**Fusible plug-in switch unit for overhead busway**

**Who needs it**
- Factory electricians who tap a 30 A branch circuit from busway up to 4 m overhead, and switch it from the floor with a hook stick.

**Rating and duty**
- 480 V, 60 Hz, three poles, 30 A; 10 kA fault current with class RK1 fuses.
- Switching speed must not depend on the hand. At least 10 mm open gap per pole.
- Indoors, IP20; surface at most 25 K above the room.
- Between phases 25.4 mm through air and 50.8 mm over surfaces; 12.7 mm to the enclosure. A solid barrier may replace an air distance.

**Safety**
- No access to the fuses unless off; no switching on while open. A tool may override the first.
- Cannot be fitted or removed while on, or fitted the wrong way round.
- Earth connects first.
- Lockable off, and lockable shut, with 6 mm shackles.
- Supply terminals finger-safe during fuse changes.

**Limits**
- In service, 355 x 280 x 230 mm overall.
- 8 kg with fuses: one person lifts it overhead.
- Holds against a 350 N pull away from the busway.
- At most 100 N to operate. Fuses pressed in with up to 100 N.

**Must fit**
- Busbars 6.35 mm thick at 50 mm centres.
- Two guide openings in the busway outlet, 70.5 mm each side of the centre line and 8 mm off the line of its contact openings.
- Two inward busway flanges, gripped from behind 120 mm each side of the centre line, 22 mm behind the seating face.
- Busway interlock slot for a 2 mm blade; catch face 5 mm behind the seating face.
- Fuses 20.6 x 127 mm; wire 14 to 6 AWG; conduit trade sizes 1/2 to 1 1/2.

**Business**
- 3,000 a year.
- Factory cost 150 dollars without fuses, of which at most 15 dollars repays tooling over three years.
- Maker: a switchgear and sheet-metal shop. Assembly is by hand at benches; there are no large press tools.

# The design

**What the brief asks of the structure**

The 350 N pull, shared by four grips, is 88 N each. The hook stick can put 100 N on the handle in any direction, so the handle's mounting must take that outwards as well as in rotation. Current is modest; fault current, insulation distances and the interlocks shape the inside.

The tooling allowance is 15 x 9,000 = 135,000 dollars. A moulded enclosure would claim much of that for one large tool. I choose a folded steel box, which also gives an earthed shell. Its sheet is 1.5 mm, with 2 mm end walls where clamps and hinges pull.

**Three poles straight through**

The bars are 50 mm apart, so I keep that pitch from stab to load lug and no conductors cross. Switch and fuses lie end to end in a box 280 mm long inside. Stacking the fuses over the switch would shorten it, but the fuse carrier with its clips is 43 mm high. Added to the 207 mm that the unit reaches with its padlock lever raised, that makes 250 mm, over the 230 mm limit.

The switch base and load base stand on steel bridges 29.5 mm above the floor. The stabs' terminals and leads run underneath.

**Taking power from the bars**

Each stab is a pair of 1 mm beryllium copper leaves, 3 mm open for a 6.35 mm bar. Each leaf bends 1.7 mm over about 32 mm, so its stress is 1.5 x 130,000 x 1 x 1.7 / 32² = about 320 MPa. Plain copper would take a set; hardened beryllium copper does not.

Two steel guides lead the stabs in. Like the outlet's openings, they stand 8 mm off the stabs' line, so a reversed unit misses the outlet by 16 mm. A 24 mm wide earth finger reaches down beside them.

**Holding on without reaching above the busway**

Through-bolts would need access behind the flanges. Instead, four strap clamps work from the front. An M5 screw draws each hook up; its heel bears on a housing 14 mm from the screw, and its toe grips 28 mm on the other side. At 2 Nm the screw pulls 2 / (0.2 x 0.005) = 2,000 N, and the toe gets 2,000 x 14/42 = 670 N. Slackened 7 mm, the hook's tongue leaves the housing and the hook swings in under the box. The hooks are 3 mm S355.

**A switch that ignores the hand**

A handle geared directly to the contacts would be simple, but a slow hand would draw a long arc. I put an over-centre spring toggle between them. The handle turns 45 degrees, and a fork 42 mm from its pivot moves a slide 2 x 42 x tan 22.5° = 35 mm. The slide swings a lever through 37 degrees, carrying two springs across the pivot of a rocker. Each spring pulls about 60 N at rest: 8 mm of stretch at 7.9 N/mm. At about 33 degrees of handle they cross centre and throw the rocker, which turns a moulded crossbar 24 degrees.

Three copper arms ride on the crossbar. Each has its own spring, 13 mm from the arm's pin against 26 mm to the tip, so half the spring's 15 to 21 N reaches the silver tin oxide tips. Five notched steel plates per pole draw in and split the arc.

If a contact welds, a nose on the lever strikes the rocker and stops the handle short of off.

**A handle on the cover, a switch in the box**

A handle on a side wall would need no coupling that parts, but its legend would not face the person below. I put it on the cover. Its plate drops a fork over the slide's pin as the cover shuts and shows the state in a window. The plate lands on the pin if handle and switch disagree.

That split makes the interlocks short:
- Unless the switch is off, the slide stands over a catch on the cover. A screwdriver through a 5 mm hole in the wall releases it.
- With the cover open, a sprung tooth rises in front of the slide.
- Switched on, the lever's tail hooks under the busway's housing, or lands on it before the unit can go in.
- A small lever on the handle dips into the cover and bares an 8 mm padlock hole. The cover hook has a 7.5 mm one.

**Insulators near an arc**

The switch base, lid, load base, stab insulator, crossbar and arc chutes are compression moulded in glass polyester, which does not melt beside an arc. The moulds have no side cores: the crossbar's bearings are open at the top, and tongues on the lid close them. Barriers stand between poles, and nuts sit in pockets closed towards the steel below. A bent polycarbonate shield covers the live supply terminals.

**Where the tooling money goes**

The six moulds come first. Blanking dies are kept for seven small shapes used 3 to 15 times per unit: stabs, fuse clips, straps, arms and arc plates. The other 22 steel sheet shapes are laser cut and, where needed, folded, with no dies of their own. The laser also slits the conduit knockouts one kerf wide, with three ties to a ring, and the powder coat shuts all but their 1.1 mm pierce holes.

Mechanism plates are 2 mm S355 where the toggle loads them, and DC01 elsewhere. Fuses, hinges, fasteners, nylon spacers and the knockout plug are bought.

**Order of assembly**

1. Weld and coat the box and cover.
2. Fit the cover hook, earth parts, stab insulator, guides, and stabs with their leads.
3. Rivet and grease the mechanism on the bench, slide it onto the loaded crossbar, and set both into the switch base. Close the lid.
4. Screw the switch to its bridges; connect the leads; add shield, load base and fuses.
5. Build handle, hub and drive plate through the cover; hinge and bond it.
6. Add the clamps and test.

**Check against the brief**

- **Size:** met. 320 x 250 x 192 mm, and about 207 mm high with the padlock lever raised, against 355 x 280 x 230 mm.
- **Mass:** met by estimate, 6.3 to 7 kg with fuses, against 8 kg. Box and cover sheet alone is 3.7 kg. To be weighed.
- **350 N pull:** missed, as the hooks are too weak for their own screws. The pull is 88 N a hook, or 88 x (1 + 40/140 + 64/120) = 160 N on the nearest if it acts at the handle's pivot, against 670 N of clamping. But at 2 Nm the hook bends past its yield of 355 MPa: at the screw hole 670 x 28 / 30 mm³ is about 625 MPa, less what the welded nut carries. Hook and housing both bed in on first tightening. The hooks must be 5 mm thick, which gives 30 x (5/3)² = 83 mm³ and 226 MPa, or 339 MPa at 3 Nm; the housing and the hooks' short folds have to be worked out to match. The clamp screws must be longer too, or a slackened hook hangs by about two threads. To be tested, also at 3 Nm with oiled threads, which could take the hook past yield. The torque that it stands has to be worked out and marked beside the screws.
- **Operating force:** 50 to 65 N estimated, greased. To be tested.
- **Open gap:** met, about 15 mm against 10 mm.
- **Switching speed:** the springs set it once past centre. To be tested.
- **10 kA:** missed while the clips take other fuses; the rest is to be tested. The fuses should let through about 3 kA, and the tips should lift near 5 kA. The clips accept other fuses of this size, so the rating label must call for class RK1. One clip per pole must be a class R rejection clip, which shuts out all but class R fuses; RK5 still fits, so the label stays. The clip's shape has to be worked out from the groove in a class R fuse's cap.
- **Insulation distances:** air distances rely on barriers where metal is closer, and the shortest surface path is estimated at 54 mm. Both are to be gauged on mouldings. The 12.7 mm to the enclosure isn't shown: the distance from each live part to earthed metal, above all at the stabs' openings, has to be worked out.
- **Surface temperature:** not shown at the hottest spot. Without the back, which lies on the busway, 18 W over 0.22 m² at 9 W/m²K is 9 K on average, against 25 K. The cover over the fuses is to be measured at 30 A.
- **IP20 and finger safety:** to be probed. The barriers stop 8 mm from the end wall, and the fence round the stabs 5.5 mm below the switch base.
- **Access only when off, no switching on while open:** met in normal use, missed with a welded contact. With 100 N held on the handle, it then stops about 3 degrees from off, where the cover's catch only begins to hold. To be tested. The drive from the lever's nose to the contact arms, the moulded crossbar included, must be stiffened until a weld stops the handle well clear of the catch's and the padlock lever's limits; by how much has to be worked out. The model below has none of the changes called for in this list, and hooks, fuse clips, lever pivot and drive all hold up its release.
- **No fitting or removal while on:** missed. The toe blocks it, but it sits to one side of the lever's pivot, so a hard pull tends to turn the switch off. That force is to be tested. The toe can't catch straight below the pivot, as the busway's slot is open there to let the tail through. The pivot must move out over the catch, so that a pull can't turn the lever, and the toggle must be laid out afresh around it.
- **One way round:** met, as a reversed unit misses by 16 mm.
- **Earth first:** to be tested in the busway outlet.
- **Locking:** met in normal use, missed with a welded contact. A locked handle stops at 11 degrees; the switch closes at 33. With a welded contact and 100 N on the handle, it stops an estimated 3 degrees short of off, and the padlock lever enters within 2. That one degree is too thin to rely on, and needs the stiffer drive, then a test.
- **Fuses:** they fit, and the load bridge sees about 80 MPa at 100 N. The clips' jaws only just lie on the caps at nominal size, so grip depends on the set given in forming. The jaws must be formed narrower than the cap; how much narrower has to be worked out, then tested.
- **Busbars, guide openings, flanges, interlock slot, wire and conduit:** met. The stabs stand 50 mm apart, and the guides 82 - 11.5 = 70.5 mm off centre. The hooks' toes grip 92 + 28 = 120 mm off centre and 25 - 3 = 22 mm behind the seating face; the lever's 2 mm toe catches 25 - 20 = 5 mm behind it. The lugs' 6.5 mm holes take 6 AWG, and the conduit holes run from 22.2 to 50 mm.
- **Cost:** not costed. Laser-cut steel, few dies and moulds without side cores serve it. Parts and labour must be priced against 150 dollars, and the moulds and dies against 135,000, before release.

design.py (build123d, millimetres) builds the pieces and their assembly, and ends with product, the parts list, where each made piece names the folder of its shop programs. Part 1 of 2:

FILE: design.py
from math import acos, atan2, cos, degrees, dist, radians, sin, tan

from build123d import *


SKIN, PLATE = 1.5, 2  # enclosure sheet; mechanism sheet
DRAFT = 0.6
M4_CLEAR, M5_CLEAR, ST_CLEAR, PILOT = 4.5, 5.5, 4, 3.1
M4_NUT, M5_NUT, M4_WELD_NUT, M5_WELD_NUT = (4, 7, 3.2), (5, 8, 4.7), (4, 9, 3.5), (5, 10, 4)  # thread, flats, height
M4_COLLAR, M5_COLLAR = 6, 7  # holes for the centring collars of DIN 929 weld nuts
M4_WASHER, M5_WASHER = (4.3, 9, 1), (5.3, 11, 1.2)  # DIN 6796 conical washers, screwed flat
WELD_STUD = [(5.5, 0.8), (4, 9.2)]

# Enclosure
BOX_L, BOX_W, END_W = 280, 234, 240
BACK, TOP = 25, 170
FLOOR, RIM, END_X, NEAR_Y = BACK + SKIN, TOP - SKIN, BOX_L / 2 + PLATE, SKIN - BOX_W / 2
COVER_L, COVER_W, LIP, NOTCH_Z = 290, 240, 14, 149
PLUG_X, PLUG_HOLE = -105.5, 28.2
KNOCKOUTS = {PLUG_X: [(43.7, 3.5)], -54.5: [(50, 3.5), (34.9, 2.5), (22.2, 1.2)]}  # each ring, and the width of its ties
KNOCKOUT_Z, SLIT, PIERCE = 61, 0.15, 1.1
WINDOW_AT, WINDOW = (40, -34), (38, 26)
NAMEPLATE_Y, LABEL_AT, FOIL = -35, (-88, -78), 0.2
HINGE_X, HINGE_Z, HINGE_YS = -145, 152.5, (-65, 65)
HINGE_PITCH, HINGE_DROP, LEAF = 24, 13.5, 1.2
HINGE_SCREWS = [(y + s * HINGE_PITCH / 2, HINGE_Z - HINGE_DROP) for y in HINGE_YS for s in (-1, 1)]
BOND_WALL, BOND_COVER = (-BOX_L / 2, 98, 152), (-122, 20, RIM)  # studs of the cover's earth wire

# Handle and drive
PIVOT, OFF_ANGLE, SWING = (40, 64), -32, 45
HANDLE_L, HANDLE_W, HANDLE_H, HANDLE_GAP, STICK_PITCH = 127, 34, 22, 2, 98
LOCK_AT, LOCK_Y, LOCK_LIFT = (-14, 11), -HANDLE_W / 2 - SKIN, 27
HUB_BORE, HUB_D, HUB_PITCH, DRIVE_R = 25, 32, 12, 42
HUB = [(HUB_D, 2.8), (HUB_BORE - 0.4, 4.7)]  # flange and spigot
HUB_SPRING = (HUB_BORE, 31, HUB[1][1] - HANDLE_GAP - SKIN)
STOP_R, STOP_PIN = 58, (5, 8)
DRIVE_Z = TOP + HANDLE_GAP - HUB[0][1] - HUB[1][1] - PLATE

# Cover hook; places on the wall are counted from below its barb, toward the viewer
LATCH_Y, LATCH_Z, LATCH_TRAVEL, LATCH_SLOT = 16, 146, 6, (-11, 13)
LATCH_STUDS, LATCH_POST, LATCH_ANCHOR, LATCH_LAYER = (-8, 20), (8, 11), (-27, 11), 2.6

# Clamps
HOUSING_Z, HOUSING_L, HOUSING_OUT, HOOK_T = 29, 228, 18, 3
CLAMP_X, CLAMP_Y, HOOK_Z, HEEL, TONGUE = 153, 92, 21, 14, (6, 5)
HOUSING_SCREWS = [(y, 44) for y in (-CLAMP_Y, 0, CLAMP_Y)]
DRAW, HOOK_SWING, RETAINER_T = 7, 75, 0.5

# Stabs, for bars 6.35 thick at 50 centres; earth; shield
PITCH = 50
POLES = (-PITCH, 0, PITCH)
STAB_X, STAB_T, STAB_EAR, TOWER, SHROUD = 50, 1, 15.5, 14, (23, 25)
STAB_FIX = [(-STAB_EAR, 0), (STAB_EAR, 10)]
INSULATOR_W, FENCE_Y, FENCE_L, FENCE_H, FENCE_T = 62, -70, 72, 24, 3
GUIDE_Y, GUIDE_PITCH, GUIDE_KEY = 82, 22, 8  # the guides stand off the stabs' line, so the unit enters one way round only
EARTH_X, EARTH_Z, FINGER_Y, FINGER_W = 37.5, 38, -100, 24
SHIELD_XS, SHIELD_Z = (111, 123), 124
SHIELD_X, SHIELD_END, SHIELD_FIX = sum(SHIELD_XS) / 2, 132, (122, 70)

# Switch and fuse carriers
DECK, BASE_T, SEAT, WALL_H, LID_T = 56, 4, 14, 56, 3
BRIDGE_XS, BRIDGE_Y = (8, 104), 84
WALLS = (-73, -PITCH / 2, PITCH / 2, 73)
STRAP_T, STRAP_W, TIP = 2, 14, (7, 5, 1.5)
STRAP_Z = DECK + SEAT
LIVE_Z, LID_Z = STRAP_Z + STRAP_T, DECK + WALL_H
FUSE_L, CAP_D, CAP_L, FUSE_X, FUSE_UP = 127, 20.6, 13, -62, 16  # UL 248 class R, 30 A, 600 V
CLIP_XS, CLIP_T = (FUSE_X - (FUSE_L - CAP_L) / 2, FUSE_X + (FUSE_L - CAP_L) / 2), 0.8
FUSE_STOP = CAP_L / 2 + 0.8
LUG, LUG_AT, LUG_FIX, LUG_SET = (24, 10, 14), (-90, -17), -105, 12
LUG_STRAP_ENDS = [(CLIP_XS[0] - LUG_FIX, 0), (LUG_AT[0] - LUG_FIX, LUG_AT[1])]
WIRE_HOLE = (6.5, 11, 5)  # diameter, depth, height
LOAD_FIX, SHUNT_Y, SHUNT_TAB = -18, 15, 11
LINE_FIX, TERMINAL_X, LID_SCREW_X = (-11.5, 11.5), 102, 50
PEG_D, PEG_XS = 4, [x + 9 for x in BRIDGE_XS]
BAR_X, BAR_Z, BAR_D, PADDLE_D, BAR_FLATS, JOURNAL = 26, 77.5, 12, 22, 8, 7.8
ARM_T, ARM_PIN, ARM_REACH, ARM_TAIL, ARM_STOP_Z = 3, (24, 6), 50, 13, 99
CONTACT_SPRING_AT, CONTACT_SPRING = (11, -4), (7, 0.8, 12)  # outside, wire, fitted length
CHUTE_X, CHUTE_L, ARC_PLATE, ARC_PLATE_ZS = 77.5, 24, 22, [21 + 4.5 * i for i in range(5)]

# Toggle mechanism; places on the frame are counted from the rocker's pivot
TOGGLE_X, TOGGLE_Z, FRAME_Y, GAP = 68, 122, 98, 0.25
LAYER_1, LAYER_2, LAYER_3, LAYER_4 = (GAP + i * (PLATE + GAP) for i in range(4))
STUD_D, STUD_GRIP, STUD_TAIL, POST_TAIL, PIN_D, PLAY = 6, 2.3, 4, 3, 5, 0.2
STUD_HOLE, POST_HOLE, PIN_HOLE, EYE_D, SPACER = 4.1, 3.1, 5.2, 12, (6.2, 12, 2.5)
RIVET_TAIL, STUD_HEAD, DRIVE_PIN, DRIVE_POINT = 2.25, (9, 1.8), (STUD_D, 3.2), (1.6, 3)
GROOVE, COLLAR, PIN_END = (4, 2), (8, 2.3), 14.5
POST = [(PIN_D, 3), (4, 2.4), (PIN_D, 1), (4, 2.4), (PIN_D, 1.2)]  # grooves at two heights
LEVER_AT, LEVER_L, FORK_X, KICKER = (13.5, -36), 58, -4.5, (24.3, 15.8)
LINK_L, CRANK_L, CRANK_LAG, ROCK = 26, 38, 6, 38
STROKE = 2 * DRIVE_R * tan(radians(SWING / 2))
FRAME_TOP, GUIDE_STUDS, GUIDE_BACK = 35, (-62, 8), 10
SLIDE_TOP = FRAME_TOP + LATCH_LAYER + PLATE
TAIL_SLOT = (24, 89)  # in the box's back, for the lever's tail
SPRING_SIDE, LATCH_SPRING_UP, PLATE_SPRING_UP = 11.5, 8.2, 7
TOGGLE_SPRING, RETURN_SPRING = (10, 1.6), (6, 0.6)  # outside, wire

# Cover interlocks; places are counted from the first stud of each
INTERLOCK_AT, INTERLOCK_STUDS, INTERLOCK_POST, INTERLOCK_ANCHOR, INTERLOCK_RISE = (44, 24), (0, -20), (12, -40), (12, -5), 6
CATCH_AT, CATCH_STUDS, CATCH_POST, CATCH_ANCHOR, CATCH_TRAVEL = (-9.5, 78, 146), (0, -22), (-32, 11), (3, 11), 7

AXLE = (BAR_X - TOGGLE_X, BAR_Z - TOGGLE_Z)
LEVER_OFF, LEVER_ON = (degrees(acos((FORK_X + s * STROKE / 2 - LEVER_AT[0]) / LEVER_L)) for s in (1, -1))


def polar(r, angle, centre=(0, 0)):
    return centre[0] + r * cos(radians(angle)), centre[1] + r * sin(radians(angle))


def heading(a, b):
    return degrees(atan2(b[1] - a[1], b[0] - a[0]))


def crank_angle(knee):
    """The crossbar's angle for a place of the knee; the tips touch at 0."""
    d = dist(AXLE, knee)
    return heading(AXLE, knee) + CRANK_LAG - degrees(acos((CRANK_L**2 + d**2 - LINK_L**2) / (2 * CRANK_L * d)))


KNEE, HEAD = polar(LINK_L, ROCK - 90), polar(LEVER_L, LEVER_OFF, LEVER_AT)
# Of 4.7 degrees past touch, play and twist take up to 2.2; the rest is the wipe.
BAR_OFF, BAR_ON = crank_angle(KNEE), crank_angle((0, -LINK_L))
CRANK_PIN = polar(CRANK_L, BAR_OFF - CRANK_LAG, AXLE)
# A spring's hooks lie round the far sides of the grooves; its length runs to the middle of their wire.
TOGGLE_FITTED = dist(KNEE, HEAD) + GROOVE[0] + TOGGLE_SPRING[1]
RETURN_FITTED = dist(LATCH_POST, LATCH_ANCHOR) + GROOVE[0] + RETURN_SPRING[1]


def bent(points, t, r=None):
    """Section of sheet t thick along a centre line; r is the inner radius, or one for each bend."""
    radii = r if isinstance(r, list) else [r or t] * (len(points) - 2)
    with BuildSketch() as section:
        with BuildLine():
            at = points[0]
            for a, corner, b, r in zip(points, map(Vector, points[1:]), points[2:], radii):
                before, after = (corner - a).normalized(), -(corner - b).normalized()
                setback = (r + t / 2) * tan(radians(before.get_angle(after)) / 2)
                Line(at, corner - before * setback)
                at = TangentArc(corner - before * setback, corner + after * setback, tangent=before) @ 1
            Line(at, points[-1])
        trace(line_width=t)
    return section.sketch


def holes(places, d):
    with Locations(*places):
        Circle(d / 2, mode=Mode.SUBTRACT)


def core_pin(d, depth):
    """A blind moulded hole, with draft."""
    Cone(d / 2 - depth / 90, d / 2, depth, align=(Align.CENTER, Align.CENTER, Align.MAX), mode=Mode.SUBTRACT)


def nut_trap(d, flats, height):
    """The room for a terminal nut under its strap, and for the screw's tip."""
    with BuildPart() as p:
        with BuildSketch():
            RegularPolygon(flats / 2 + PLAY, 6, major_radius=False)
        extrude(amount=-height, taper=1)
        with BuildSketch():
            Circle(d / 2 + 0.3)
        extrude(amount=-9, taper=1)
    return p.part


# ---------------------------------------------------------------- enclosure

def knockout_slits(d, tie):
    """Each runs from its pierce hole one kerf wide, so that the powder coat shuts it."""
    with BuildSketch() as s:
        Circle(d / 2)
        Circle(d / 2 - SLIT, mode=Mode.SUBTRACT)
        with PolarLocations(d / 2, 3, 90):
            Rectangle(4, tie, mode=Mode.SUBTRACT)
        with PolarLocations((d - SLIT) / 2, 3, 90 + degrees((tie + PIERCE - SLIT) / d)):
            Circle(PIERCE / 2)
    return s.sketch


def make_wrapper():
    side = (BOX_W - SKIN) / 2
    with BuildPart() as p:
        with BuildSketch(Plane.YZ):
            add(bent([(-side, RIM - BACK), (-side, SKIN / 2), (side, SKIN / 2), (side, RIM - BACK)], SKIN))
        extrude(amount=BOX_L / 2, both=True)
        with BuildSketch():  # openings for stabs, guide studs, earth finger and the lever's tail
            with Locations((STAB_X, 0)):
                with GridLocations(0, PITCH, 1, 3):
                    Rectangle(SHROUD[0] + 1, SHROUD[1] + 1)
            with Locations((STAB_X + GUIDE_KEY, 0)):
                with GridLocations(GUIDE_PITCH, 2 * GUIDE_Y, 2, 2):
                    Circle(3.5)
            with Locations((EARTH_X, FINGER_Y + 1.5)):
                Rectangle(FINGER_W + 2, 10)
            with Locations((sum(TAIL_SLOT) / 2, FRAME_Y - LAYER_1 - PLATE / 2)):
                Rectangle(TAIL_SLOT[1] - TAIL_SLOT[0], 4)
        extrude(amount=SKIN, mode=Mode.SUBTRACT)
        with BuildSketch(Plane.XZ.offset(-BOX_W / 2)):  # a screwdriver through this hole pushes the cover catch back
            with Locations((CATCH_AT[0] + LAYER_1 + PLATE / 2, CATCH_AT[2] - BACK - 2)):
                Circle(2.5)
        extrude(amount=SKIN, mode=Mode.SUBTRACT)
        with BuildSketch(Plane.XZ.offset(BOX_W / 2)):
            with Locations((EARTH_X, EARTH_Z - BACK)):
                Circle(M5_CLEAR / 2)
            with Locations(*[(x, SHIELD_Z - BACK) for x in SHIELD_XS]):
                Circle(M4_CLEAR / 2)
            for x, rings in KNOCKOUTS.items():
                for i, ring in enumerate(rings):
                    with Locations(Location((x, KNOCKOUT_Z - BACK), 60 * i)):
                        add(knockout_slits(*ring))
            with Locations((PLUG_X, KNOCKOUT_Z - BACK)):
                Circle(PLUG_HOLE / 2)
        extrude(amount=-SKIN, mode=Mode.SUBTRACT)
    return p.part


def end_wall(*patterns):
    """Inside up, about the middle of its lower edge; each pattern is (places, hole diameter)."""
    with BuildPart() as p:
        with BuildSketch():
            Rectangle(END_W, NOTCH_Z - BACK, align=(Align.CENTER, Align.MIN))
            Rectangle(BOX_W, RIM - BACK, align=(Align.CENTER, Align.MIN))
            for places, d in ((HOUSING_SCREWS, M4_COLLAR), *patterns):
                holes([(u, z - BACK) for u, z in places], d)
        extrude(amount=PLATE)
    return p.part


def make_hinge_end_wall():
    return end_wall((HINGE_SCREWS, M4_COLLAR))


def make_latch_end_wall():
    """The rivet holes leave room for the powder coat."""
    return end_wall(([(u - LATCH_Y, LATCH_Z) for u in LATCH_STUDS], STUD_HOLE + PLAY),
                    ([(LATCH_ANCHOR[0] - LATCH_Y, LATCH_Z + LATCH_ANCHOR[1])], POST_HOLE + PLAY))


def make_cover():
    flat_l, flat_w = COVER_L - 4 * SKIN, COVER_W - 4 * SKIN
    with BuildPart() as p:
        for plane, span, run in ((Plane.YZ, COVER_W, flat_l), (Plane.XZ, COVER_L, flat_w)):
            side = (span - SKIN) / 2
            with BuildSketch(plane):
                add(bent([(-side, -LIP), (-side, -SKIN / 2), (side, -SKIN / 2), (side, -LIP)], SKIN))
            extrude(amount=run / 2, both=True)
        with BuildSketch(*[Plane.XZ.offset(s * (COVER_W - SKIN) / 2) for s in (-1, 1)]) as lips:  # close the corners
            with Locations((0, -LIP)):
                Rectangle(COVER_L - 1, LIP - 3 * SKIN, align=(Align.CENTER, Align.MIN))
            fillet(lips.vertices().group_by(Axis.Y)[0], 2)
        extrude(amount=SKIN / 2, both=True)
        with BuildSketch():
            with Locations(WINDOW_AT):
                RectangleRounded(*WINDOW, 1)
            with Locations((BOX_L / 2 - LATCH_LAYER - PLATE / 2, sum(LATCH_SLOT) / 2)):
                Rectangle(5, LATCH_SLOT[1] - LATCH_SLOT[0])
            with Locations(Location(PIVOT, OFF_ANGLE)):
                Circle(HUB_BORE / 2)
                with Locations((LOCK_AT[0] + 8.4, LOCK_Y)):
                    Rectangle(12.6, 4.6, align=(Align.MIN, Align.CENTER))
        extrude(amount=-SKIN, mode=Mode.SUBTRACT)
    return p.part


def make_nameplate():
    with BuildPart() as p:
        with BuildSketch():
            RectangleRounded(248, 58, 1)
            with Locations((WINDOW_AT[0], WINDOW_AT[1] - NAMEPLATE_Y)):
                RectangleRounded(*WINDOW, 1, mode=Mode.SUBTRACT)
        extrude(amount=FOIL)
    return p.part


def make_rating_label():
    with BuildPart() as p:
        with BuildSketch():
            RectangleRounded(62, 19, 1)
        extrude(amount=FOIL)
    return p.part


def make_catch_bracket():
    roof = RIM - CATCH_AT[2] - PLATE / 2
    with BuildPart() as p:
        with BuildSketch(Plane.YZ.offset(-29)):
            add(bent([(-8, -PLATE / 2), (roof, -PLATE / 2), (roof, -22)], PLATE))
        extrude(amount=43)
        with Locations(*[(u, 0) for u in CATCH_STUDS]):
            Hole((STUD_HOLE + PLAY) / 2)
        with Locations(CATCH_ANCHOR):
            Hole((POST_HOLE + PLAY) / 2)
    return p.part


def make_cover_catch():
    """Unless the switch is off, the slide stands over its barb."""
    with BuildPart() as p:
        with BuildSketch() as s:
            Polygon((-37, -7), (0, -7), (14.5, -13), (21, -4), (21, 0.5), (14.5, 0.5), (14.5, 7), (-27, 7), (-27, 15.5), (-37, 15.5))
            fillet(s.vertices(), 0.8)
            holes([CATCH_POST], POST_HOLE)
            with Locations(*[(u + CATCH_TRAVEL / 2, 0) for u in CATCH_STUDS]):
                SlotCenterToCenter(CATCH_TRAVEL - PLAY, STUD_D + PLAY, mode=Mode.SUBTRACT)
        extrude(amount=PLATE)
    return p.part


def bridge(span):
    leg, foot = span + 10, FLOOR - DECK + PLATE / 2
    with BuildPart() as p:
        with BuildSketch(Plane.YZ):
            half = [(leg, -PLATE / 2), (leg, foot), (leg + 17, foot)]
            add(bent([(-y, z) for y, z in reversed(half)] + half, PLATE))
        extrude(amount=10, both=True)
        with GridLocations(0, 2 * span, 1, 2):
            Hole(M4_COLLAR / 2)
    return p.part


def make_switch_bridge():
    return bridge(BRIDGE_Y)


def make_load_bridge():
    return bridge(PITCH / 2)


# ---------------------------------------------------------------- busway face

def make_clamp_housing():
    """x runs out from the end wall."""
    with BuildPart() as p:
        with BuildSketch(Plane.XZ):
            add(bent([(PLATE / 2, 23), (PLATE / 2, PLATE / 2), (HOUSING_OUT, PLATE / 2)], PLATE))
        extrude(amount=HOUSING_L / 2, both=True)
        with BuildSketch():
            with Locations((CLAMP_X - END_X, 0)):
                with GridLocations(0, 2 * CLAMP_Y, 1, 2):
                    Circle(M5_CLEAR / 2)
                with GridLocations(0, 2 * (CLAMP_Y - HEEL), 1, 2):
                    Rectangle(TONGUE[0] + 0.5, HOOK_T + 1)
        extrude(amount=PLATE, mode=Mode.SUBTRACT)
        with BuildSketch(Plane.YZ):
            with Locations(*[(y, z - HOUSING_Z) for y, z in HOUSING_SCREWS]):
                Circle(M4_CLEAR / 2)
        extrude(amount=PLATE, mode=Mode.SUBTRACT)
    return p.part


def clamp_hook(hand):
    """A strap clamp about its screw: the heel bears on the housing, and the screw draws the toe up under the busway's flange.
    Slackened, the heel's tongue drops out of the housing, and the toe swings in under the box, clear of the flange."""
    foot, (wide, high) = HOOK_Z - HOOK_T / 2, TONGUE
    with BuildPart() as p:
        with BuildSketch(Plane.YZ):
            add(bent([(HEEL, HOUSING_Z), (HEEL, foot), (-20, foot), (-20, HOOK_T / 2), (-33, HOOK_T / 2)], HOOK_T, [HOOK_T, HOOK_T, 4]))
        extrude(amount=20, both=True)
        with BuildSketch():
            plan = [(-20, -34), (-5, -34), (-5, -15), (2, -15), (7, -10), (7, 7), (5.5, 9), (5.5, 20), (-5.5, 20), (-5.5, 9), (-20, 9)]
            Polygon(*[(hand * x, y) for x, y in plan])
        extrude(amount=HOUSING_Z, mode=Mode.INTERSECT)
        with BuildSketch(Plane.XZ.offset(-HEEL)) as tongue:
            with Locations((0, HOUSING_Z + high / 2)):
                Rectangle(wide, high)
            chamfer(tongue.vertices().group_by(Axis.Y)[-1], 1.5)
        extrude(amount=HOOK_T / 2, both=True)
        with Locations((0, 0, HOOK_Z)):
            Hole(M5_COLLAR / 2)
    return p.part


def make_right_clamp_hook():
    return clamp_hook(1)


def make_left_clamp_hook():
    return clamp_hook(-1)


def make_guide():
    with BuildPart() as p:
        with BuildSketch(Plane.YZ):
            add(bent([(8, -PLATE / 2), (-11.5, -PLATE / 2), (-11.5, -24)], PLATE))
        extrude(amount=18, both=True)
        chamfer(p.edges().filter_by(Axis.Y).group_by(Axis.Z)[0], 8)
    return p.part


def make_stab_insulator():
    with BuildPart() as p:
        with BuildSketch():
            RectangleRounded(INSULATOR_W, 2 * GUIDE_Y + 14, 5)
        extrude(amount=BASE_T, taper=2)
        with BuildSketch():  # a fence keeps fingers from the live stabs, on the sides of the fuses and of the earth lug
            with Locations((1 - INSULATOR_W / 2, FENCE_Y)):
                Rectangle(FENCE_L, FENCE_T, align=Align.MIN)
                Rectangle(FENCE_T, BRIDGE_Y - FENCE_Y, align=Align.MIN)
                with Locations((FENCE_L, 0)):
                    Rectangle(FENCE_T, 19, align=Align.MAX)
        extrude(amount=FENCE_H, taper=1)
        with BuildSketch():  # seats, and ribs that lengthen the creepage between them
            with Locations((0, 2)):
                with GridLocations(0, PITCH, 1, 3):
                    RectangleRounded(47, 30, 3)
                with GridLocations(0, PITCH, 1, 2):
                    Rectangle(INSULATOR_W - 2, 3)
        extrude(amount=TOWER, taper=1)
        for y in POLES:
            pole = Plane(origin=(0, y, 0))
            with BuildSketch(pole):
                RectangleRounded(*SHROUD, 2)
            extrude(amount=-11, taper=1)
            with BuildSketch(pole):
                Rectangle(17, 19)
            extrude(amount=TOWER, both=True, taper=-1, mode=Mode.SUBTRACT)
            with Locations((STAB_EAR, y, TOWER)):
                add(nut_trap(*M5_NUT), mode=Mode.SUBTRACT)
            with Locations(*[(u, y + v, TOWER) for u, v in STAB_FIX]):
                core_pin(PILOT, 9.5)
        with Locations((GUIDE_KEY, 0)):
            with GridLocations(GUIDE_PITCH, 2 * GUIDE_Y, 2, 2):
                Hole(2.5)
    return p.part


def make_stab():  # a jaw 3 open at rest for a bar of 6.35, which it grips 8.5 beyond the shroud
    with BuildPart() as p:
        with BuildSketch(Plane.YZ):
            half = [(8.5, STAB_T / 2), (1.8, -33.5), (5.2, -38.5)]
            add(bent([(-y, z) for y, z in reversed(half)] + half, STAB_T, 2))
        extrude(amount=8, both=True)
        with BuildSketch():
            RectangleRounded(2 * STAB_EAR + 11, 10, 2)
            with Locations((STAB_EAR, 5)):
                RectangleRounded(11, 20, 2)
            holes(STAB_FIX, ST_CLEAR)
            holes([(STAB_EAR, 0)], M5_CLEAR)
        extrude(amount=STAB_T)
    return p.part


def make_earth_finger():  # it meets the busway's housing before the stabs meet the bars
    wall, floor, y = STAB_T / 2, FLOOR - EARTH_Z + STAB_T / 2, FINGER_Y + BOX_W / 2 - SKIN
    with BuildPart() as p:
        with BuildSketch(Plane.YZ):
            add(bent([(wall, 7), (wall, floor), (y, floor), (y, -20), (y + 5, -30), (y + 2, -36.5)], STAB_T, 2))
        extrude(amount=FINGER_W / 2, both=True)
        with Locations(Plane.XZ):
            Hole(M5_CLEAR / 2)
    return p.part


def lug_body():
    """Takes 14 to 6 AWG; the wire comes in along -x under a set screw."""
    with BuildPart() as p:
        with Locations((LUG_SET / 2, 0, LUG[2] / 2)):
            Box(*LUG)
        with Locations(Plane.YZ.offset((LUG_SET + LUG[0]) / 2)):
            with Locations((0, WIRE_HOLE[2])):
                Hole(WIRE_HOLE[0] / 2, WIRE_HOLE[1])
        with Locations((LUG_SET, 0, LUG[2])):
            Hole(3, LUG[2] - WIRE_HOLE[2])
    return p.part


def make_load_lug():
    with BuildPart() as p:
        add(lug_body())
        Hole(M4_CLEAR / 2)
    return p.part


def make_earth_lug():
    with BuildPart() as p:
        add(lug_body())
        with Locations(Plane.XZ):
            with Locations((0, LUG[2] / 2)):
                Hole(2.5)
    return p.part


# ---------------------------------------------------------------- handle

def make_handle():
    """About its pivot, on the cover's face."""
    web, top, foot = (PLATE - HANDLE_W) / 2, HANDLE_H - PLATE / 2, HANDLE_GAP + PLATE / 2
    with BuildPart() as p:
        with BuildSketch(Plane.YZ):
            add(bent([(HANDLE_W / 2, top), (web, top), (web, foot), (14, foot)], PLATE))
        extrude(amount=HANDLE_L / 2, both=True)
        with BuildSketch():  # the foot tapers to the ends
            Polygon((18, 14), (HANDLE_L / 2, -11), (HANDLE_L / 2, 14))
            mirror(about=Plane.YZ)
            with GridLocations(HUB_PITCH, 0, 2, 1):
                Circle(M5_COLLAR / 2)
        extrude(amount=HANDLE_GAP + PLATE, mode=Mode.SUBTRACT)
        with BuildSketch(Plane.XY.offset(HANDLE_H)):
            Circle(6)
            with GridLocations(STICK_PITCH, 0, 2, 1):
                Circle(9.5)
        extrude(amount=-PLATE, mode=Mode.SUBTRACT)
        with Locations(Plane.XZ):
            with Locations(LOCK_AT):
                Hole(STUD_HOLE / 2)
    return p.part


def make_padlock_lever():
    with BuildPart() as p:
        with BuildSketch():
            with BuildLine():
                FilletPolyline((-44, -7), (3, -8.5), (8, -3), (11, -3.5), (15, -10.3), (21.5, -10.3), (21, -2), (19, 4.5), (0, 6.5), (-44, 7),
                               radius=[4, 4, 2, 2, 1, 2, 4, 1, 20, 4], close=True)
            make_face()
            holes([(0, 0)], STUD_D + PLAY)
            holes([(-37, 0)], 8)  # padlock shackle to 7
        extrude(amount=SKIN)
    return p.part


def make_hub():
    with BuildPart() as p:
        add(stepped(HUB))
        with GridLocations(HUB_PITCH, 0, 2, 1):
            Hole(M5_CLEAR / 2)
    return p.part


def make_drive_plate():
    """A fork for the slide's pin, and a fan whose two ends stand under the window when off and on."""
    reach, half = PIVOT[1] - WINDOW_AT[1] + WINDOW[1] / 2 + 1.5, WINDOW[0] / 2 + 1.5
    off_end = [Vector(half, -70), Vector(half, -reach), Vector(-half, -reach)]
    on_end = [Vector(-v.X, v.Y).rotate(Axis.Z, -SWING) for v in reversed(off_end)]
    with BuildSketch() as opening:  # its ends meet the cover's stop pin just past off and on
        with BuildLine():
            arcs = [CenterArc((0, 0), STOP_R + r, -90, -SWING) for r in (-15, 15)]
            for end in (0, 1):
                Line(arcs[0] @ end, arcs[1] @ end)
        make_face()
        offset(amount=STOP_PIN[0] / 2 + 0.8)
    with BuildPart() as p:
        with BuildSketch():
            with BuildLine():
                FilletPolyline((12, 0), *off_end, *on_end, (-8, 8), radius=3, close=True)
            make_face()
            Circle(HUB_D / 2 + 1)
            add(opening.sketch, mode=Mode.SUBTRACT)
            with BuildLine():  # the sector lands on the pin unless handle and switch agree
                rim = CenterArc((0, 0), DRIVE_R + 7, 90 - 1.5 * SWING, 2 * SWING)
                Polyline(rim @ 1, (0, 0), rim @ 0)
            make_face()
            with PolarLocations(DRIVE_R, 1, 90 - SWING / 2):
                with Locations((6, 0)):
                    SlotCenterToCenter(18, STUD_D + 0.7, mode=Mode.SUBTRACT)
            with Locations(Rot(Z=OFF_ANGLE)):
                holes([(-HUB_PITCH / 2, 0), (HUB_PITCH / 2, 0)], M5_CLEAR)
                with Locations((0, LOCK_Y)):  # takes the padlock lever's nose, and backs it
                    RectangleRounded(11, 4, 1, mode=Mode.SUBTRACT)
        extrude(amount=PLATE)
    return p.part


# ---------------------------------------------------------------- cover hook

def make_cover_hook():
    barb, neck = TOP - LATCH_Z + 0.8, LATCH_Y - LATCH_SLOT[1] + 0.3
    with BuildPart() as p:
        with BuildSketch() as s:
            Polygon((-22, -8), (28, -8), (28, 8), (16.5, 12), (16.5, barb + 10), (5.5, barb + 10), (0, barb + 1), (0, barb),
                    (neck, barb), (neck, 8), (-22, 8))
            fillet([v for v in s.vertices() if not barb - 1 < v.Y < barb + 2], 3)
            holes([LATCH_POST], POST_HOLE)
            holes([(10, barb + 3.5)], 7.5)  # a padlock here keeps the cover shut
            with Locations(*[(u - LATCH_TRAVEL / 2, 0) for u in LATCH_STUDS]):
                SlotCenterToCenter(LATCH_TRAVEL - PLAY, STUD_D + PLAY, mode=Mode.SUBTRACT)
        extrude(amount=PLATE)
    return p.part


# ---------------------------------------------------------------- toggle mechanism, greased at every pivot, slot and fork

def make_mechanism_frame():
    """Its front face is z = 0, about the rocker's pivot. It stands on two feet; its top flange carries the slide."""
    foot, top = DECK + BASE_T - TOGGLE_Z + PLATE / 2, FRAME_TOP - PLATE / 2
    with BuildPart() as p:
        with BuildSketch(Plane.YZ.offset(-72)):
            add(bent([(top, -GUIDE_BACK - 6), (top, -PLATE / 2), (foot, -PLATE / 2), (foot, 20)], PLATE))
        extrude(amount=134)
        with BuildSketch():
            with Locations((0, 0), LEVER_AT):
                Circle(STUD_HOLE / 2)
            with Locations(INTERLOCK_AT):
                with Locations(*[(0, v) for v in INTERLOCK_STUDS]):
                    Circle(STUD_HOLE / 2)
                with Locations(INTERLOCK_ANCHOR):
                    Circle(POST_HOLE / 2)
                with Locations((INTERLOCK_POST[0], INTERLOCK_POST[1] + INTERLOCK_RISE / 2)):
                    SlotCenterToCenter(INTERLOCK_RISE + 1, 2 * POST_TAIL, rotation=90)
            with Locations(AXLE):
                Circle(JOURNAL / 2 + PLAY)
            short = degrees(PLAY / LINK_L)
            with BuildLine(mode=Mode.PRIVATE):
                knee = CenterArc((0, 0), LINK_L, short - 90, ROCK - 2 * short)
                head = CenterArc(LEVER_AT, LEVER_L, LEVER_OFF, LEVER_ON - LEVER_OFF)
            SlotArc(knee, PIN_D + 2 * PLAY)  # its ends stop the knee
            SlotArc(head, PIN_D + 2)
        extrude(amount=-PLATE, mode=Mode.SUBTRACT)
        with Locations((LEVER_AT[0] - 11, foot, 0)):  # the lever's tail passes between the feet
            Box(38, 12, 40, mode=Mode.SUBTRACT)
        with BuildSketch(Plane.XZ.offset(-foot)):
            with Locations((-TOGGLE_X, FRAME_Y - BRIDGE_Y)):
                with Locations(*[(x, 0) for x in BRIDGE_XS]):
                    Circle(2.5)
                with Locations((PEG_XS[0], 0)):
                    Circle((PEG_D + PLAY) / 2)
                with Locations((PEG_XS[1], 0)):
                    SlotCenterToCenter(1, PEG_D + PLAY)
        extrude(amount=PLATE, both=True, mode=Mode.SUBTRACT)
        with Locations(*[Location((u, top, -GUIDE_BACK), (90, 0, 0)) for u in GUIDE_STUDS]):
            Hole(STUD_HOLE / 2, PLATE)
    return p.part


def make_slide():
    """At mid stroke. Its flange runs on two studs in line with the drive pin. Its web stands over the cover catch,
    its fork swings the lever, and its ear meets the interlock."""
    level, web = SLIDE_TOP - PLATE / 2, LAYER_2 + PLATE / 2
    left, bend_end, right, back = GUIDE_STUDS[0] - 28.5, FORK_X + 10, GUIDE_STUDS[1] + 24.5, -GUIDE_BACK - 6
    with BuildPart() as p:
        with BuildSketch(Plane.YZ.offset(left)):
            add(bent([(SLIDE_TOP - 14, web), (level, web), (level, back)], PLATE))
        extrude(amount=bend_end - left)
        with BuildSketch(Plane.XY.offset(LAYER_2)) as fork:
            with Locations((FORK_X, 7)):
                Rectangle(20, 24, align=(Align.CENTER, Align.MIN))
            fillet(fork.vertices().group_by(Axis.Y)[0], 3)
        extrude(amount=PLATE)
        with BuildSketch(Plane.XY.offset(LAYER_2)):
            with Locations((FORK_X, HEAD[1] / 2)):
                SlotCenterToCenter(HEAD[1] + 2, COLLAR[0] + PLAY, rotation=90)
        extrude(amount=PLATE, mode=Mode.SUBTRACT)
        with BuildSketch(Plane.XZ.offset(-level)):
            Polygon((bend_end, back), (right, back), (right, 5), (right - 8, 5), (right - 8, -1.5), (bend_end, -1.5))
        extrude(amount=PLATE / 2, both=True)
        with BuildSketch(Plane.XZ.offset(-level)):
            with Locations(*[(u, -GUIDE_BACK) for u in GUIDE_STUDS]):
                SlotCenterToCenter(STROKE - PLAY, STUD_D + PLAY)
            with Locations((PIVOT[0] - TOGGLE_X, FRAME_Y - PIVOT[1] - DRIVE_R)):
                Circle(STUD_HOLE / 2)
        extrude(amount=PLATE, both=True, mode=Mode.SUBTRACT)
    return p.part


def make_toggle_lever():
    """Bowed round the rocker, it pivots beyond the knee, so the springs pull it toward off only once the contacts have parted.
    Its nose forces stuck contacts. Switched on, its toe hooks under the busway's housing, or lands on it before the stabs touch.
    The web between bow and tail lies behind the head of the crank's stud, and keeps the crank on the crossbar's paddle."""
    with BuildPart() as p:
        with BuildSketch() as s:
            Polygon((2, 0), (9, 20), (45, 20), (LEVER_L - 5, -2), (LEVER_L + 5, 3), (53, 32), (10, 32), (-6, 16), (-6, 0))
            fillet([v for v in s.vertices() if v.Y > 10], 4)
            with Locations((0, 0), (LEVER_L, 0)):
                Circle(EYE_D / 2)
            with Locations((KICKER[0], KICKER[1] + 4)):
                SlotCenterToCenter(8, 6, rotation=90)
            with Locations(Rot(Z=-LEVER_ON)):
                Polygon((-5, 0), (-29, -11), (-5, -28), (-5, -79), (-2, -82), (17, -82), (17, -68), (13, -66), (5, -66), (5, 0))
            holes([(0, 0)], STUD_D + PLAY)
            holes([(LEVER_L, 0)], PIN_HOLE)
        extrude(amount=PLATE)
    return p.part


def make_toggle_link():
    with BuildPart() as p:
        with BuildSketch():
            with Locations((LINK_L / 2, 0)):
                SlotCenterToCenter(LINK_L, EYE_D)
            holes([(0, 0)], STUD_D + PLAY)
            holes([(LINK_L, 0)], PIN_HOLE)
        extrude(amount=PLATE)
    return p.part


def make_crank():
    with BuildPart() as p:
        with BuildSketch():
            Circle(PADDLE_D / 2 + 3.5)
            with PolarLocations(CRANK_L / 2, 1, -CRANK_LAG):
                SlotCenterToCenter(CRANK_L, EYE_D)
            holes([polar(CRANK_L, -CRANK_LAG)], STUD_HOLE)
        extrude(amount=PLATE)
        with BuildSketch():  # two flats drive the crossbar's paddle
            Circle((PADDLE_D + PLAY) / 2)
            Rectangle(2 * PADDLE_D, BAR_FLATS + PLAY / 2, mode=Mode.INTERSECT)
        extrude(amount=PLATE, mode=Mode.SUBTRACT)
    return p.part


def make_interlock():
    """The shut cover holds its finger down; set free, its tooth rises in front of the slide's ear."""
    finger = RIM - TOGGLE_Z - INTERLOCK_AT[1]
    with BuildPart() as p:
        with BuildSketch() as s:
            Polygon((-7, -45), (17, -45), (17, -35), (7, -35), (7, 0), (13, 0), (13, finger), (8, finger), (8, 7), (-3, 7),
                    (-3, 11.5), (-7, 11.5), (-15, 5), (-7, -3))
            fillet(s.vertices(), 0.8)
            holes([INTERLOCK_POST], POST_HOLE)
            with Locations(*[(0, v + 0.5 - INTERLOCK_RISE / 2) for v in INTERLOCK_STUDS]):
                SlotCenterToCenter(INTERLOCK_RISE + 1 - PLAY, STUD_D + PLAY, rotation=90, mode=Mode.SUBTRACT)
        extrude(amount=PLATE)
    return p.part


def stepped(steps, start=0):
    """A round piece from its (diameter, length) steps, up from z = start."""
    with BuildPart() as p:
        for d, length in steps:
            with BuildSketch(Plane.XY.offset(start)):
                Circle(d / 2)
            extrude(amount=length)
            start += length
    return p.part


def riveted(tail, steps, blank):
    """Stands on a plate at z = 0; its tail is spun over behind it."""
    end = (tail, RIVET_TAIL) if blank else (1.5 * tail, 1)
    return stepped([end, (tail, PLATE), *steps], -PLATE - end[1])


def make_stud(blank=False):
    return riveted(STUD_TAIL, [(STUD_D, STUD_GRIP), STUD_HEAD], blank)


def make_long_stud(blank=False):
    return riveted(STUD_TAIL, [(STUD_D, LAYER_3), STUD_HEAD], blank)


def make_drive_pin(blank=False):
    """Its point leads the drive plate's fork in as the cover shuts."""
    with BuildPart() as p:
        add(riveted(STUD_TAIL, [DRIVE_PIN], blank))
        with Locations((0, 0, DRIVE_PIN[1] + DRIVE_POINT[1] / 2)):
            Cone(STUD_D / 2, DRIVE_POINT[0] / 2, DRIVE_POINT[1])
    return p.part.mirror(Plane.XY)


def make_spring_post(blank=False):
    return riveted(POST_TAIL, POST, blank)


def make_spring_pin():
    """Projection welded by its collar to a plate in its middle; a groove at each end takes a spring's hook."""
    end, shank = [GROOVE, (PIN_D, PIN_END - SPRING_SIDE - GROOVE[1] / 2)], SPRING_SIDE - GROOVE[1] / 2
    return stepped([*reversed(end), (PIN_D, shank + PLATE / 2), COLLAR, (PIN_D, shank - PLATE / 2 - COLLAR[1]), *end], -PIN_END)


def coil(outer, wire, length):
    with BuildPart() as p:
        with BuildSketch():
            Circle(outer / 2)
            Circle(outer / 2 - wire, mode=Mode.SUBTRACT)
        extrude(amount=length)
    return p.part


def make_toggle_spring():
    return coil(*TOGGLE_SPRING, TOGGLE_FITTED)


def make_return_spring():
    return coil(*RETURN_SPRING, RETURN_FITTED)


def make_contact_spring():
    return coil(*CONTACT_SPRING)


# ---------------------------------------------------------------- switch

def make_switch_base():
    """Three bays between barriers; its underside is z = 0."""
    with BuildPart() as p:
        with BuildSketch():
            with Locations((48, 0)):
                RectangleRounded(146, 152, 2)
            with Locations(*[(x, 2) for x in BRIDGE_XS]):
                RectangleRounded(16, 2 * BRIDGE_Y + 18, 3)
            with Locations(*[(x - 2, BRIDGE_Y - 3) for x in PEG_XS]):
                RectangleRounded(16, 22, 3)
        extrude(amount=BASE_T, taper=2)
        with Locations(*[(x, BRIDGE_Y, BASE_T + PLATE / 2) for x in PEG_XS]):  # pegs set the mechanism to the crossbar
            Cone(PEG_D / 2, PEG_D / 2 - 0.1, PLATE)
        with BuildSketch():  # seats of the straps
            with Locations(*[(0, y) for y in POLES]):
                with Locations((89.5, 0)):
                    Rectangle(43, 18)
                with Locations((TERMINAL_X - 0.5, 0)):
                    Rectangle(19, 35)
                with Locations((-11, 0)):
                    Rectangle(26, STRAP_W)
        extrude(amount=SEAT, taper=DRAFT)
        with BuildSketch():  # barriers, and ribs that hold the arc chutes
            with Locations(*[(SHIELD_END, y) for y in WALLS]):
                Rectangle(152, 4, align=(Align.MAX, Align.CENTER))
            with Locations((CHUTE_X, 0)):
                with GridLocations(CHUTE_L + 3.4, 0, 2, 1):
                    Rectangle(3.4, 2 * WALLS[-1])
                with GridLocations(0, PITCH, 1, 3):
                    Rectangle(40, 17, mode=Mode.SUBTRACT)
        extrude(amount=WALL_H + LID_T, taper=DRAFT)
        with Locations((95, 0, WALL_H)):  # a step for the lid; beyond it the barriers reach the shield
            Box(120, 160, LID_T, align=(Align.MAX, Align.CENTER, Align.MIN), mode=Mode.SUBTRACT)
        for *at, height in [*[(LID_SCREW_X, y, WALL_H) for y in WALLS[1:3]], (*SHIELD_FIX, WALL_H + LID_T)]:
            with Locations((*at, height)):
                Cone(5.5, 4.8, height, align=(Align.CENTER, Align.CENTER, Align.MAX))
                core_pin(PILOT, 12)
        with BuildSketch(Plane.XZ):  # open bearings of the crossbar
            r = BAR_D / 2 + 0.25
            with Locations((BAR_X, BAR_Z - DECK)):
                Circle(r)
                Polygon((-r, 0), (r, 0), (r + 1, 40), (-r - 1, 40))
        extrude(amount=BRIDGE_Y, both=True, mode=Mode.SUBTRACT)
        with Locations(*[(0, y, SEAT) for y in POLES]):
            with Locations((LOAD_FIX, 0), *[(TERMINAL_X, v) for v in LINE_FIX]):
                core_pin(PILOT, 9)
            for x, nut in ((CLIP_XS[1], M4_NUT), (TERMINAL_X, M5_NUT)):
                with Locations((x, 0)):
                    add(nut_trap(*nut), mode=Mode.SUBTRACT)
        with Locations(*[(x, s * BRIDGE_Y) for x in BRIDGE_XS for s in (-1, 1)]):
            Hole(M5_CLEAR / 2)
    return p.part


def make_switch_lid():
    """Its tongues shut the crossbar's bearings; its pads stop the arms as they fly open."""
    with BuildPart() as p:
        with BuildSketch():
            with Locations((55.5, 0)):
                RectangleRounded(77, 150, 2)
        extrude(amount=LID_T, taper=2)
        with BuildSketch():
            with Locations(*[(BAR_X, y) for y in WALLS]):
                Rectangle(BAR_D + 1, 3.4)
        extrude(amount=BAR_Z + BAR_D / 2 + 0.25 - LID_Z, taper=1)
        with BuildSketch():
            with Locations(*[(LID_SCREW_X, y) for y in POLES]):
                Rectangle(4, 10)
        extrude(amount=ARM_STOP_Z - LID_Z, taper=1)
        with Locations(*[(LID_SCREW_X, y) for y in WALLS[1:3]]):
            Hole(M4_CLEAR / 2)
    return p.part


def make_crossbar(drilled=True):
    """Along y, as it lies when the tips touch. A cradle at each pole takes arm, pin and spring."""
    r, shoulder = BAR_D / 2, FRAME_Y - LAYER_4 - PLATE - 1
    with BuildPart() as p:
        with BuildSketch():
            collar = [(r, 19.4), (10, 19.6), (10, 22.5), (r, 22.7)]
            paddle = [(r, 78), (PADDLE_D / 2, shoulder - 3), (PADDLE_D / 2, FRAME_Y - 2)]
            Polygon((0, -78), (r, -77.7), *[(x, -y) for x, y in reversed(collar)], *collar, *paddle,
                    (JOURNAL / 2, FRAME_Y - 1.8), (JOURNAL / 2, FRAME_Y + 4), (0, FRAME_Y + 4.2))
        revolve(axis=Axis.Y)
        with BuildSketch(Plane.YZ):  # the paddle's flats
            Polygon((shoulder, BAR_FLATS / 2), (FRAME_Y, BAR_FLATS / 2), (FRAME_Y, PADDLE_D), (shoulder - 0.4, PADDLE_D))
            mirror(about=Plane.XZ)
        extrude(amount=PADDLE_D, both=True, mode=Mode.SUBTRACT)
        for y in POLES:
            pole = Plane(origin=(0, y, 0))
            with BuildSketch(pole) as cradle:
                Rectangle(33, 13, align=(Align.MIN, Align.CENTER))
            extrude(amount=-7, taper=1)
            extrude(cradle.sketch, amount=1, taper=1)
            with BuildSketch(pole.offset(1)):
                with Locations((ARM_PIN[0], 0)):
                    Rectangle(12, 12.4)
                    Rectangle(12, ARM_T + PLAY, mode=Mode.SUBTRACT)
            extrude(amount=10, taper=DRAFT)
            with BuildSketch(pole.offset(CONTACT_SPRING_AT[1])):
                with Locations((CONTACT_SPRING_AT[0], 0)):
                    Circle(CONTACT_SPRING[0] / 2 + 0.4)
            extrude(amount=6, taper=-2, mode=Mode.SUBTRACT)
        if drilled:
            with Locations(Plane.XZ * Pos(ARM_PIN)):
                Hole(1.5)
    return p.part


def make_contact_arm():
    """About the crossbar's axis. The spring lifts its tail until its belly lies on the cradle."""
    face = LIVE_Z + 2 * TIP[2] - BAR_Z
    pip, seat = CONTACT_SPRING_AT[0], CONTACT_SPRING_AT[1] + CONTACT_SPRING[2]
    with BuildPart() as p:
        with BuildSketch():
            Polygon((6, seat), (pip - 2.2, seat), (pip - 1.5, seat - 2.5), (pip + 1.5, seat - 2.5), (pip + 2.2, seat), (16, seat),
                    (21, 2), (28, 1), (42, 1), (ARM_REACH - 4, face), (ARM_REACH + 4, face), (ARM_REACH + 4, 4), (48, 7.5),
                    (18, ARM_TAIL), (6, ARM_TAIL))
            holes([ARM_PIN], 3.2)
        extrude(amount=ARM_T / 2, both=True)
    return p.part


def make_contact_tip(width=TIP[1]):
    """The moving tip is as wide as its arm is thick."""
    with BuildPart() as p:
        with BuildSketch():
            RectangleRounded(TIP[0], width, 1)
        extrude(amount=TIP[2])
    return p.part


def make_line_strap():
    """About its terminal. It is screwed down outside the chute, so the arc runs off the tip along bare copper."""
    with BuildPart() as p:
        with BuildSketch() as s:
            with Locations((-12, 0)):
                Rectangle(38, STRAP_W)
            with Locations((1, 0)):
                Rectangle(12, 2 * LINE_FIX[1] + 10)
            fillet(s.vertices(), 2)
            holes([(0, v) for v in LINE_FIX], ST_CLEAR)
            holes([(0, 0)], M5_CLEAR)
        extrude(amount=STRAP_T)
    return p.part


def make_load_strap():
    """About its clip screw. The upright tab stops the fuse's end and takes the shunt."""
    tab = FUSE_STOP + STRAP_T / 2
    with BuildPart() as p:
        with BuildSketch(Plane.XZ):
            add(bent([(-19, STRAP_T / 2), (tab, STRAP_T / 2), (tab, SHUNT_TAB)], STRAP_T))
        extrude(amount=STRAP_W / 2, both=True)
        with BuildSketch(Plane.YZ.offset(FUSE_STOP)):
            with Locations((-STRAP_W / 2, SHUNT_TAB)):
                Rectangle(STRAP_W / 2 + SHUNT_Y + 4, 9, align=(Align.MIN, Align.CENTER))
        extrude(amount=STRAP_T)
        Hole(M4_CLEAR / 2)
        with Locations((LOAD_FIX - CLIP_XS[1], 0)):
            Hole(ST_CLEAR / 2)
    return p.part


def make_arc_chute():
    """An arch with grooves for the plates; z runs along the pole."""
    with BuildPart() as p:
        with BuildSketch():
            with Locations((0, BASE_T)):
                Rectangle(29, WALL_H - BASE_T - 2 * PLAY, align=(Align.CENTER, Align.MIN))
                Rectangle(18.2, WALL_H - 2 * BASE_T, align=(Align.CENTER, Align.MIN), mode=Mode.SUBTRACT)
            with Locations(*[(0, z) for z in ARC_PLATE_ZS]):
                Rectangle(ARC_PLATE + PLAY, SKIN + PLAY, align=(Align.CENTER, Align.MIN), mode=Mode.SUBTRACT)
        extrude(amount=(CHUTE_L - PLAY) / 2, both=True, taper=DRAFT)
    return p.part


def make_arc_plate():
    """The notch draws the arc off the tips and into the stack."""
    with BuildPart() as p:
        with BuildSketch() as s:
            Rectangle(CHUTE_L, ARC_PLATE)
            Polygon((-13, -5.5), (4, -4), (8, 0), (4, 4), (-13, 5.5), mode=Mode.SUBTRACT)
            fillet(s.vertices(), 0.8)
        extrude(amount=SKIN)
    return p.part


def make_line_shield():
    """From the near wall's inner face, over the line terminals."""
    with BuildPart() as p:
        with BuildSketch(Plane.YZ.offset(SHIELD_END - SHIELD_X)):
            add(bent([(PLATE / 2, 17), (PLATE / 2, PLATE / 2), (193, PLATE / 2)], PLATE))
        extrude(amount=-44)
        with Locations((SHIELD_FIX[0] - SHIELD_X, SHIELD_FIX[1] - NEAR_Y)):
            Hole(2.5)
        with Locations(Plane.XZ):
            with Locations(*[(x - SHIELD_X, SHIELD_Z - LID_Z - LID_T) for x in SHIELD_XS]):
                Hole(M4_CLEAR / 2)
    return p.part


# ---------------------------------------------------------------- fuse carriers

def make_lug_strap():
    (clip, _), (lug, side) = LUG_STRAP_ENDS
    left, low = clip - CAP_L / 2, side - 6
    with BuildPart() as p:
        with BuildSketch() as s:
            Polygon((left, -6), (lug - 6, -6), (lug - 6, low), (lug + 7, low), (lug + 7, -3), (lug - 2, 6), (left, 6))
            fillet(s.vertices(), 1.5)
            holes([(0, 0)], ST_CLEAR)
            holes(LUG_STRAP_ENDS, M4_CLEAR)
        extrude(amount=STRAP_T)
    return p.part


def make_load_base():
    """The end wall stops the fuses, the barriers keep the lugs from turning, and the two earthed screws lie in wells."""
    stop, height = CLIP_XS[0] - FUSE_STOP - LUG_FIX, 36
    with BuildPart() as p:
        with BuildSketch():
            with Locations((6, -4)):
                RectangleRounded(64, 150, 3)
        extrude(amount=BASE_T, taper=2)
        with BuildSketch():
            with GridLocations(0, PITCH, 1, 3):
                with Locations((-3, 0)):
                    Rectangle(40, 12)
                with Locations((LUG_AT[0] - LUG_FIX, -9)):
                    Rectangle(13, 30)
        extrude(amount=SEAT, taper=1)
        with BuildSketch():
            with Locations((stop, -6)):
                Rectangle(3.6, 142, align=(Align.MAX, Align.CENTER))
            with Locations(*[(stop, y - PITCH / 2) for y in POLES]):
                Rectangle(58, 4, align=(Align.MIN, Align.CENTER))
        extrude(amount=height, taper=DRAFT)
        with Locations(*[(0, y, height) for y in WALLS[1:3]]):
            Cone(8, 7.5, height, align=(Align.CENTER, Align.CENTER, Align.MAX))
            Cone(4.7, 5.2, height - BASE_T, align=(Align.CENTER, Align.CENTER, Align.MAX), mode=Mode.SUBTRACT)
            Hole(2.5)
        with Locations(*[(0, y, SEAT) for y in POLES]):
            core_pin(PILOT, 9)
            with Locations(*LUG_STRAP_ENDS):
                add(nut_trap(*M4_NUT), mode=Mode.SUBTRACT)
    return p.part


def make_fuse_clip():
    """Its jaws lie on a class R cap, 20.6 across."""
    r = (CAP_D + CLIP_T) / 2
    belly = (r / cos(radians(18)), FUSE_UP)
    throat = polar(6.8, 108, belly)
    half = [polar((FUSE_UP - CLIP_T / 2) / cos(radians(18)), -108, belly), belly, throat, polar(5, 60, throat)]
    with BuildPart() as p:
        with BuildSketch(Plane.YZ):
            add(bent([(-y, z) for y, z in reversed(half)] + half, CLIP_T, [1.6, CAP_D / 2, 1.6] * 2))
        extrude(amount=5.25, both=True)
        Hole(M4_CLEAR / 2, CLIP_T)
    return p.part


# ---------------------------------------------------------------- bought parts

def make_fuse():
    return stepped([(CAP_D, CAP_L), (CAP_D - 1.2, FUSE_L - 2 * CAP_L), (CAP_D, CAP_L)], -FUSE_L / 2)


def make_knockout_plug():
    """Its rim lies on the wall at z = 0; slit prongs catch behind."""
    r = PLUG_HOLE / 2
    with BuildPart() as p:
        with BuildSketch(Plane.XZ):
            Polygon((0, 0.6), (10, 0.6), (11, 1.5), (14, 1.5), (16, 0.4), (16, 0), (r, 0), (r, -SKIN), (r + 0.5, -SKIN), (r - 0.5, -7), (r - 1, -7),
                    (r - 0.5, -SKIN), (r - 0.5, 1), (11.2, 1), (10.2, 0.1), (0, 0.1))
        revolve()
        with PolarLocations(r, 8):
            Box(4, 6, 7, align=(Align.CENTER, Align.CENTER, Align.MAX), mode=Mode.SUBTRACT)
    return p.part


def make_hinge_wall_leaf():  # along y, with its pin
    with BuildPart() as p:
        with Locations((-END_X - HINGE_X, 0, 0)):
            Box(LEAF, 40, 20, align=(Align.MAX, Align.CENTER, Align.MAX))
        with Locations(Plane.XZ):
            Cylinder(2.75, 40)
            Cylinder(3.4, 16.2, mode=Mode.SUBTRACT)
            Cylinder(1.5, 40)
        with Locations(Plane.YZ):
            with Locations(*[(s * HINGE_PITCH / 2, -HINGE_DROP) for s in (-1, 1)]):
                Hole(M4_CLEAR / 2)
    return p.part


def make_hinge_cover_leaf():
    with BuildPart() as p:
        with Locations((SKIN, 0, 0)):
            Box(LEAF, 16, 14, align=(Align.MIN, Align.CENTER, Align.MIN))
            with Locations((0, 0, 4)):
                Box(LEAF, 40, 10, align=(Align.MIN, Align.CENTER, Align.MIN))
        with Locations(Plane.XZ):
            Cylinder(2.75, 16)
            Hole(1.6)
    return p.part


HEADS = {"M4": (4, 8, 3.1), "M5": (5, 9.5, 3.7), "ST3.5": (3.5, 6.6, 2.9)}


def make_screw(size, length):
    d, head, height = HEADS[size]
    with BuildPart() as p:
        add(stepped([(d, length), (head, height)], -length))
        fillet(p.edges().group_by(Axis.Z)[-1], height / 2)
        with BuildSketch(Plane.XY.offset(height)):
            Rectangle(d, 1)
            Rectangle(1, d)
        extrude(amount=-2, mode=Mode.SUBTRACT)
    return p.part


def make_set_screw():
    with BuildPart() as p:
        add(stepped([(6, 10)], -10))
        with BuildSketch():
            RegularPolygon(1.5, 6, major_radius=False)
        extrude(amount=-3.5, mode=Mode.SUBTRACT)
    return p.part


def make_nut(d, flats, height):
    with BuildPart() as p:
        with BuildSketch():
            RegularPolygon(flats / 2, 6, major_radius=False)
            Circle(d / 2, mode=Mode.SUBTRACT)
        extrude(amount=height)
    return p.part


def make_washer(bore, outer, thickness):
    return coil(outer, (outer - bore) / 2, thickness)


# ---------------------------------------------------------------- places

def on_frame(at, layer=0, angle=0):
    return FRAME * Location((*at, layer), (0, 0, angle))

def hooked(place, a, b, up, length):
    """Place of a tension spring between two pins that stand on a plate at a and b."""
    a, b = Vector(*a, up), Vector(*b, up)
    way = (b - a).normalized()
    return place * Plane(origin=(a + b) / 2 - way * length / 2, x_dir=way.cross(Vector(0, 0, 1)), z_dir=way).location


def point(place, *at):
    return (place * Pos(*at)).position


FRAME = Location((TOGGLE_X, FRAME_Y, TOGGLE_Z), (90, 0, 0))
INTERLOCK = on_frame(INTERLOCK_AT)
CATCH = Location(CATCH_AT, (90, 90, 0))
SLIDE_STUDS = [Pos(point(FRAME, u, FRAME_TOP, -GUIDE_BACK)) for u in GUIDE_STUDS]
HANDLE = Location((*PIVOT, TOP), (0, 0, OFF_ANGLE))
LOCK = HANDLE * Location((LOCK_AT[0], -HANDLE_W / 2, LOCK_AT[1]), (90, 0, 0))
LATCH = Location((BOX_L / 2, LATCH_Y, LATCH_Z), (90, -90, 0))
BAR = Location((BAR_X, 0, BAR_Z), (0, -BAR_OFF, 0))
SIDES = [Rot(Z=0), Rot(Z=180)]
CLAMPS = [(CLAMP_X, -CLAMP_Y), (-CLAMP_X, CLAMP_Y), (-CLAMP_X, -CLAMP_Y), (CLAMP_X, CLAMP_Y)]
GUIDES = [Location((STAB_X + GUIDE_KEY, 0, BACK)) * side * Pos(Y=GUIDE_Y) for side in SIDES]
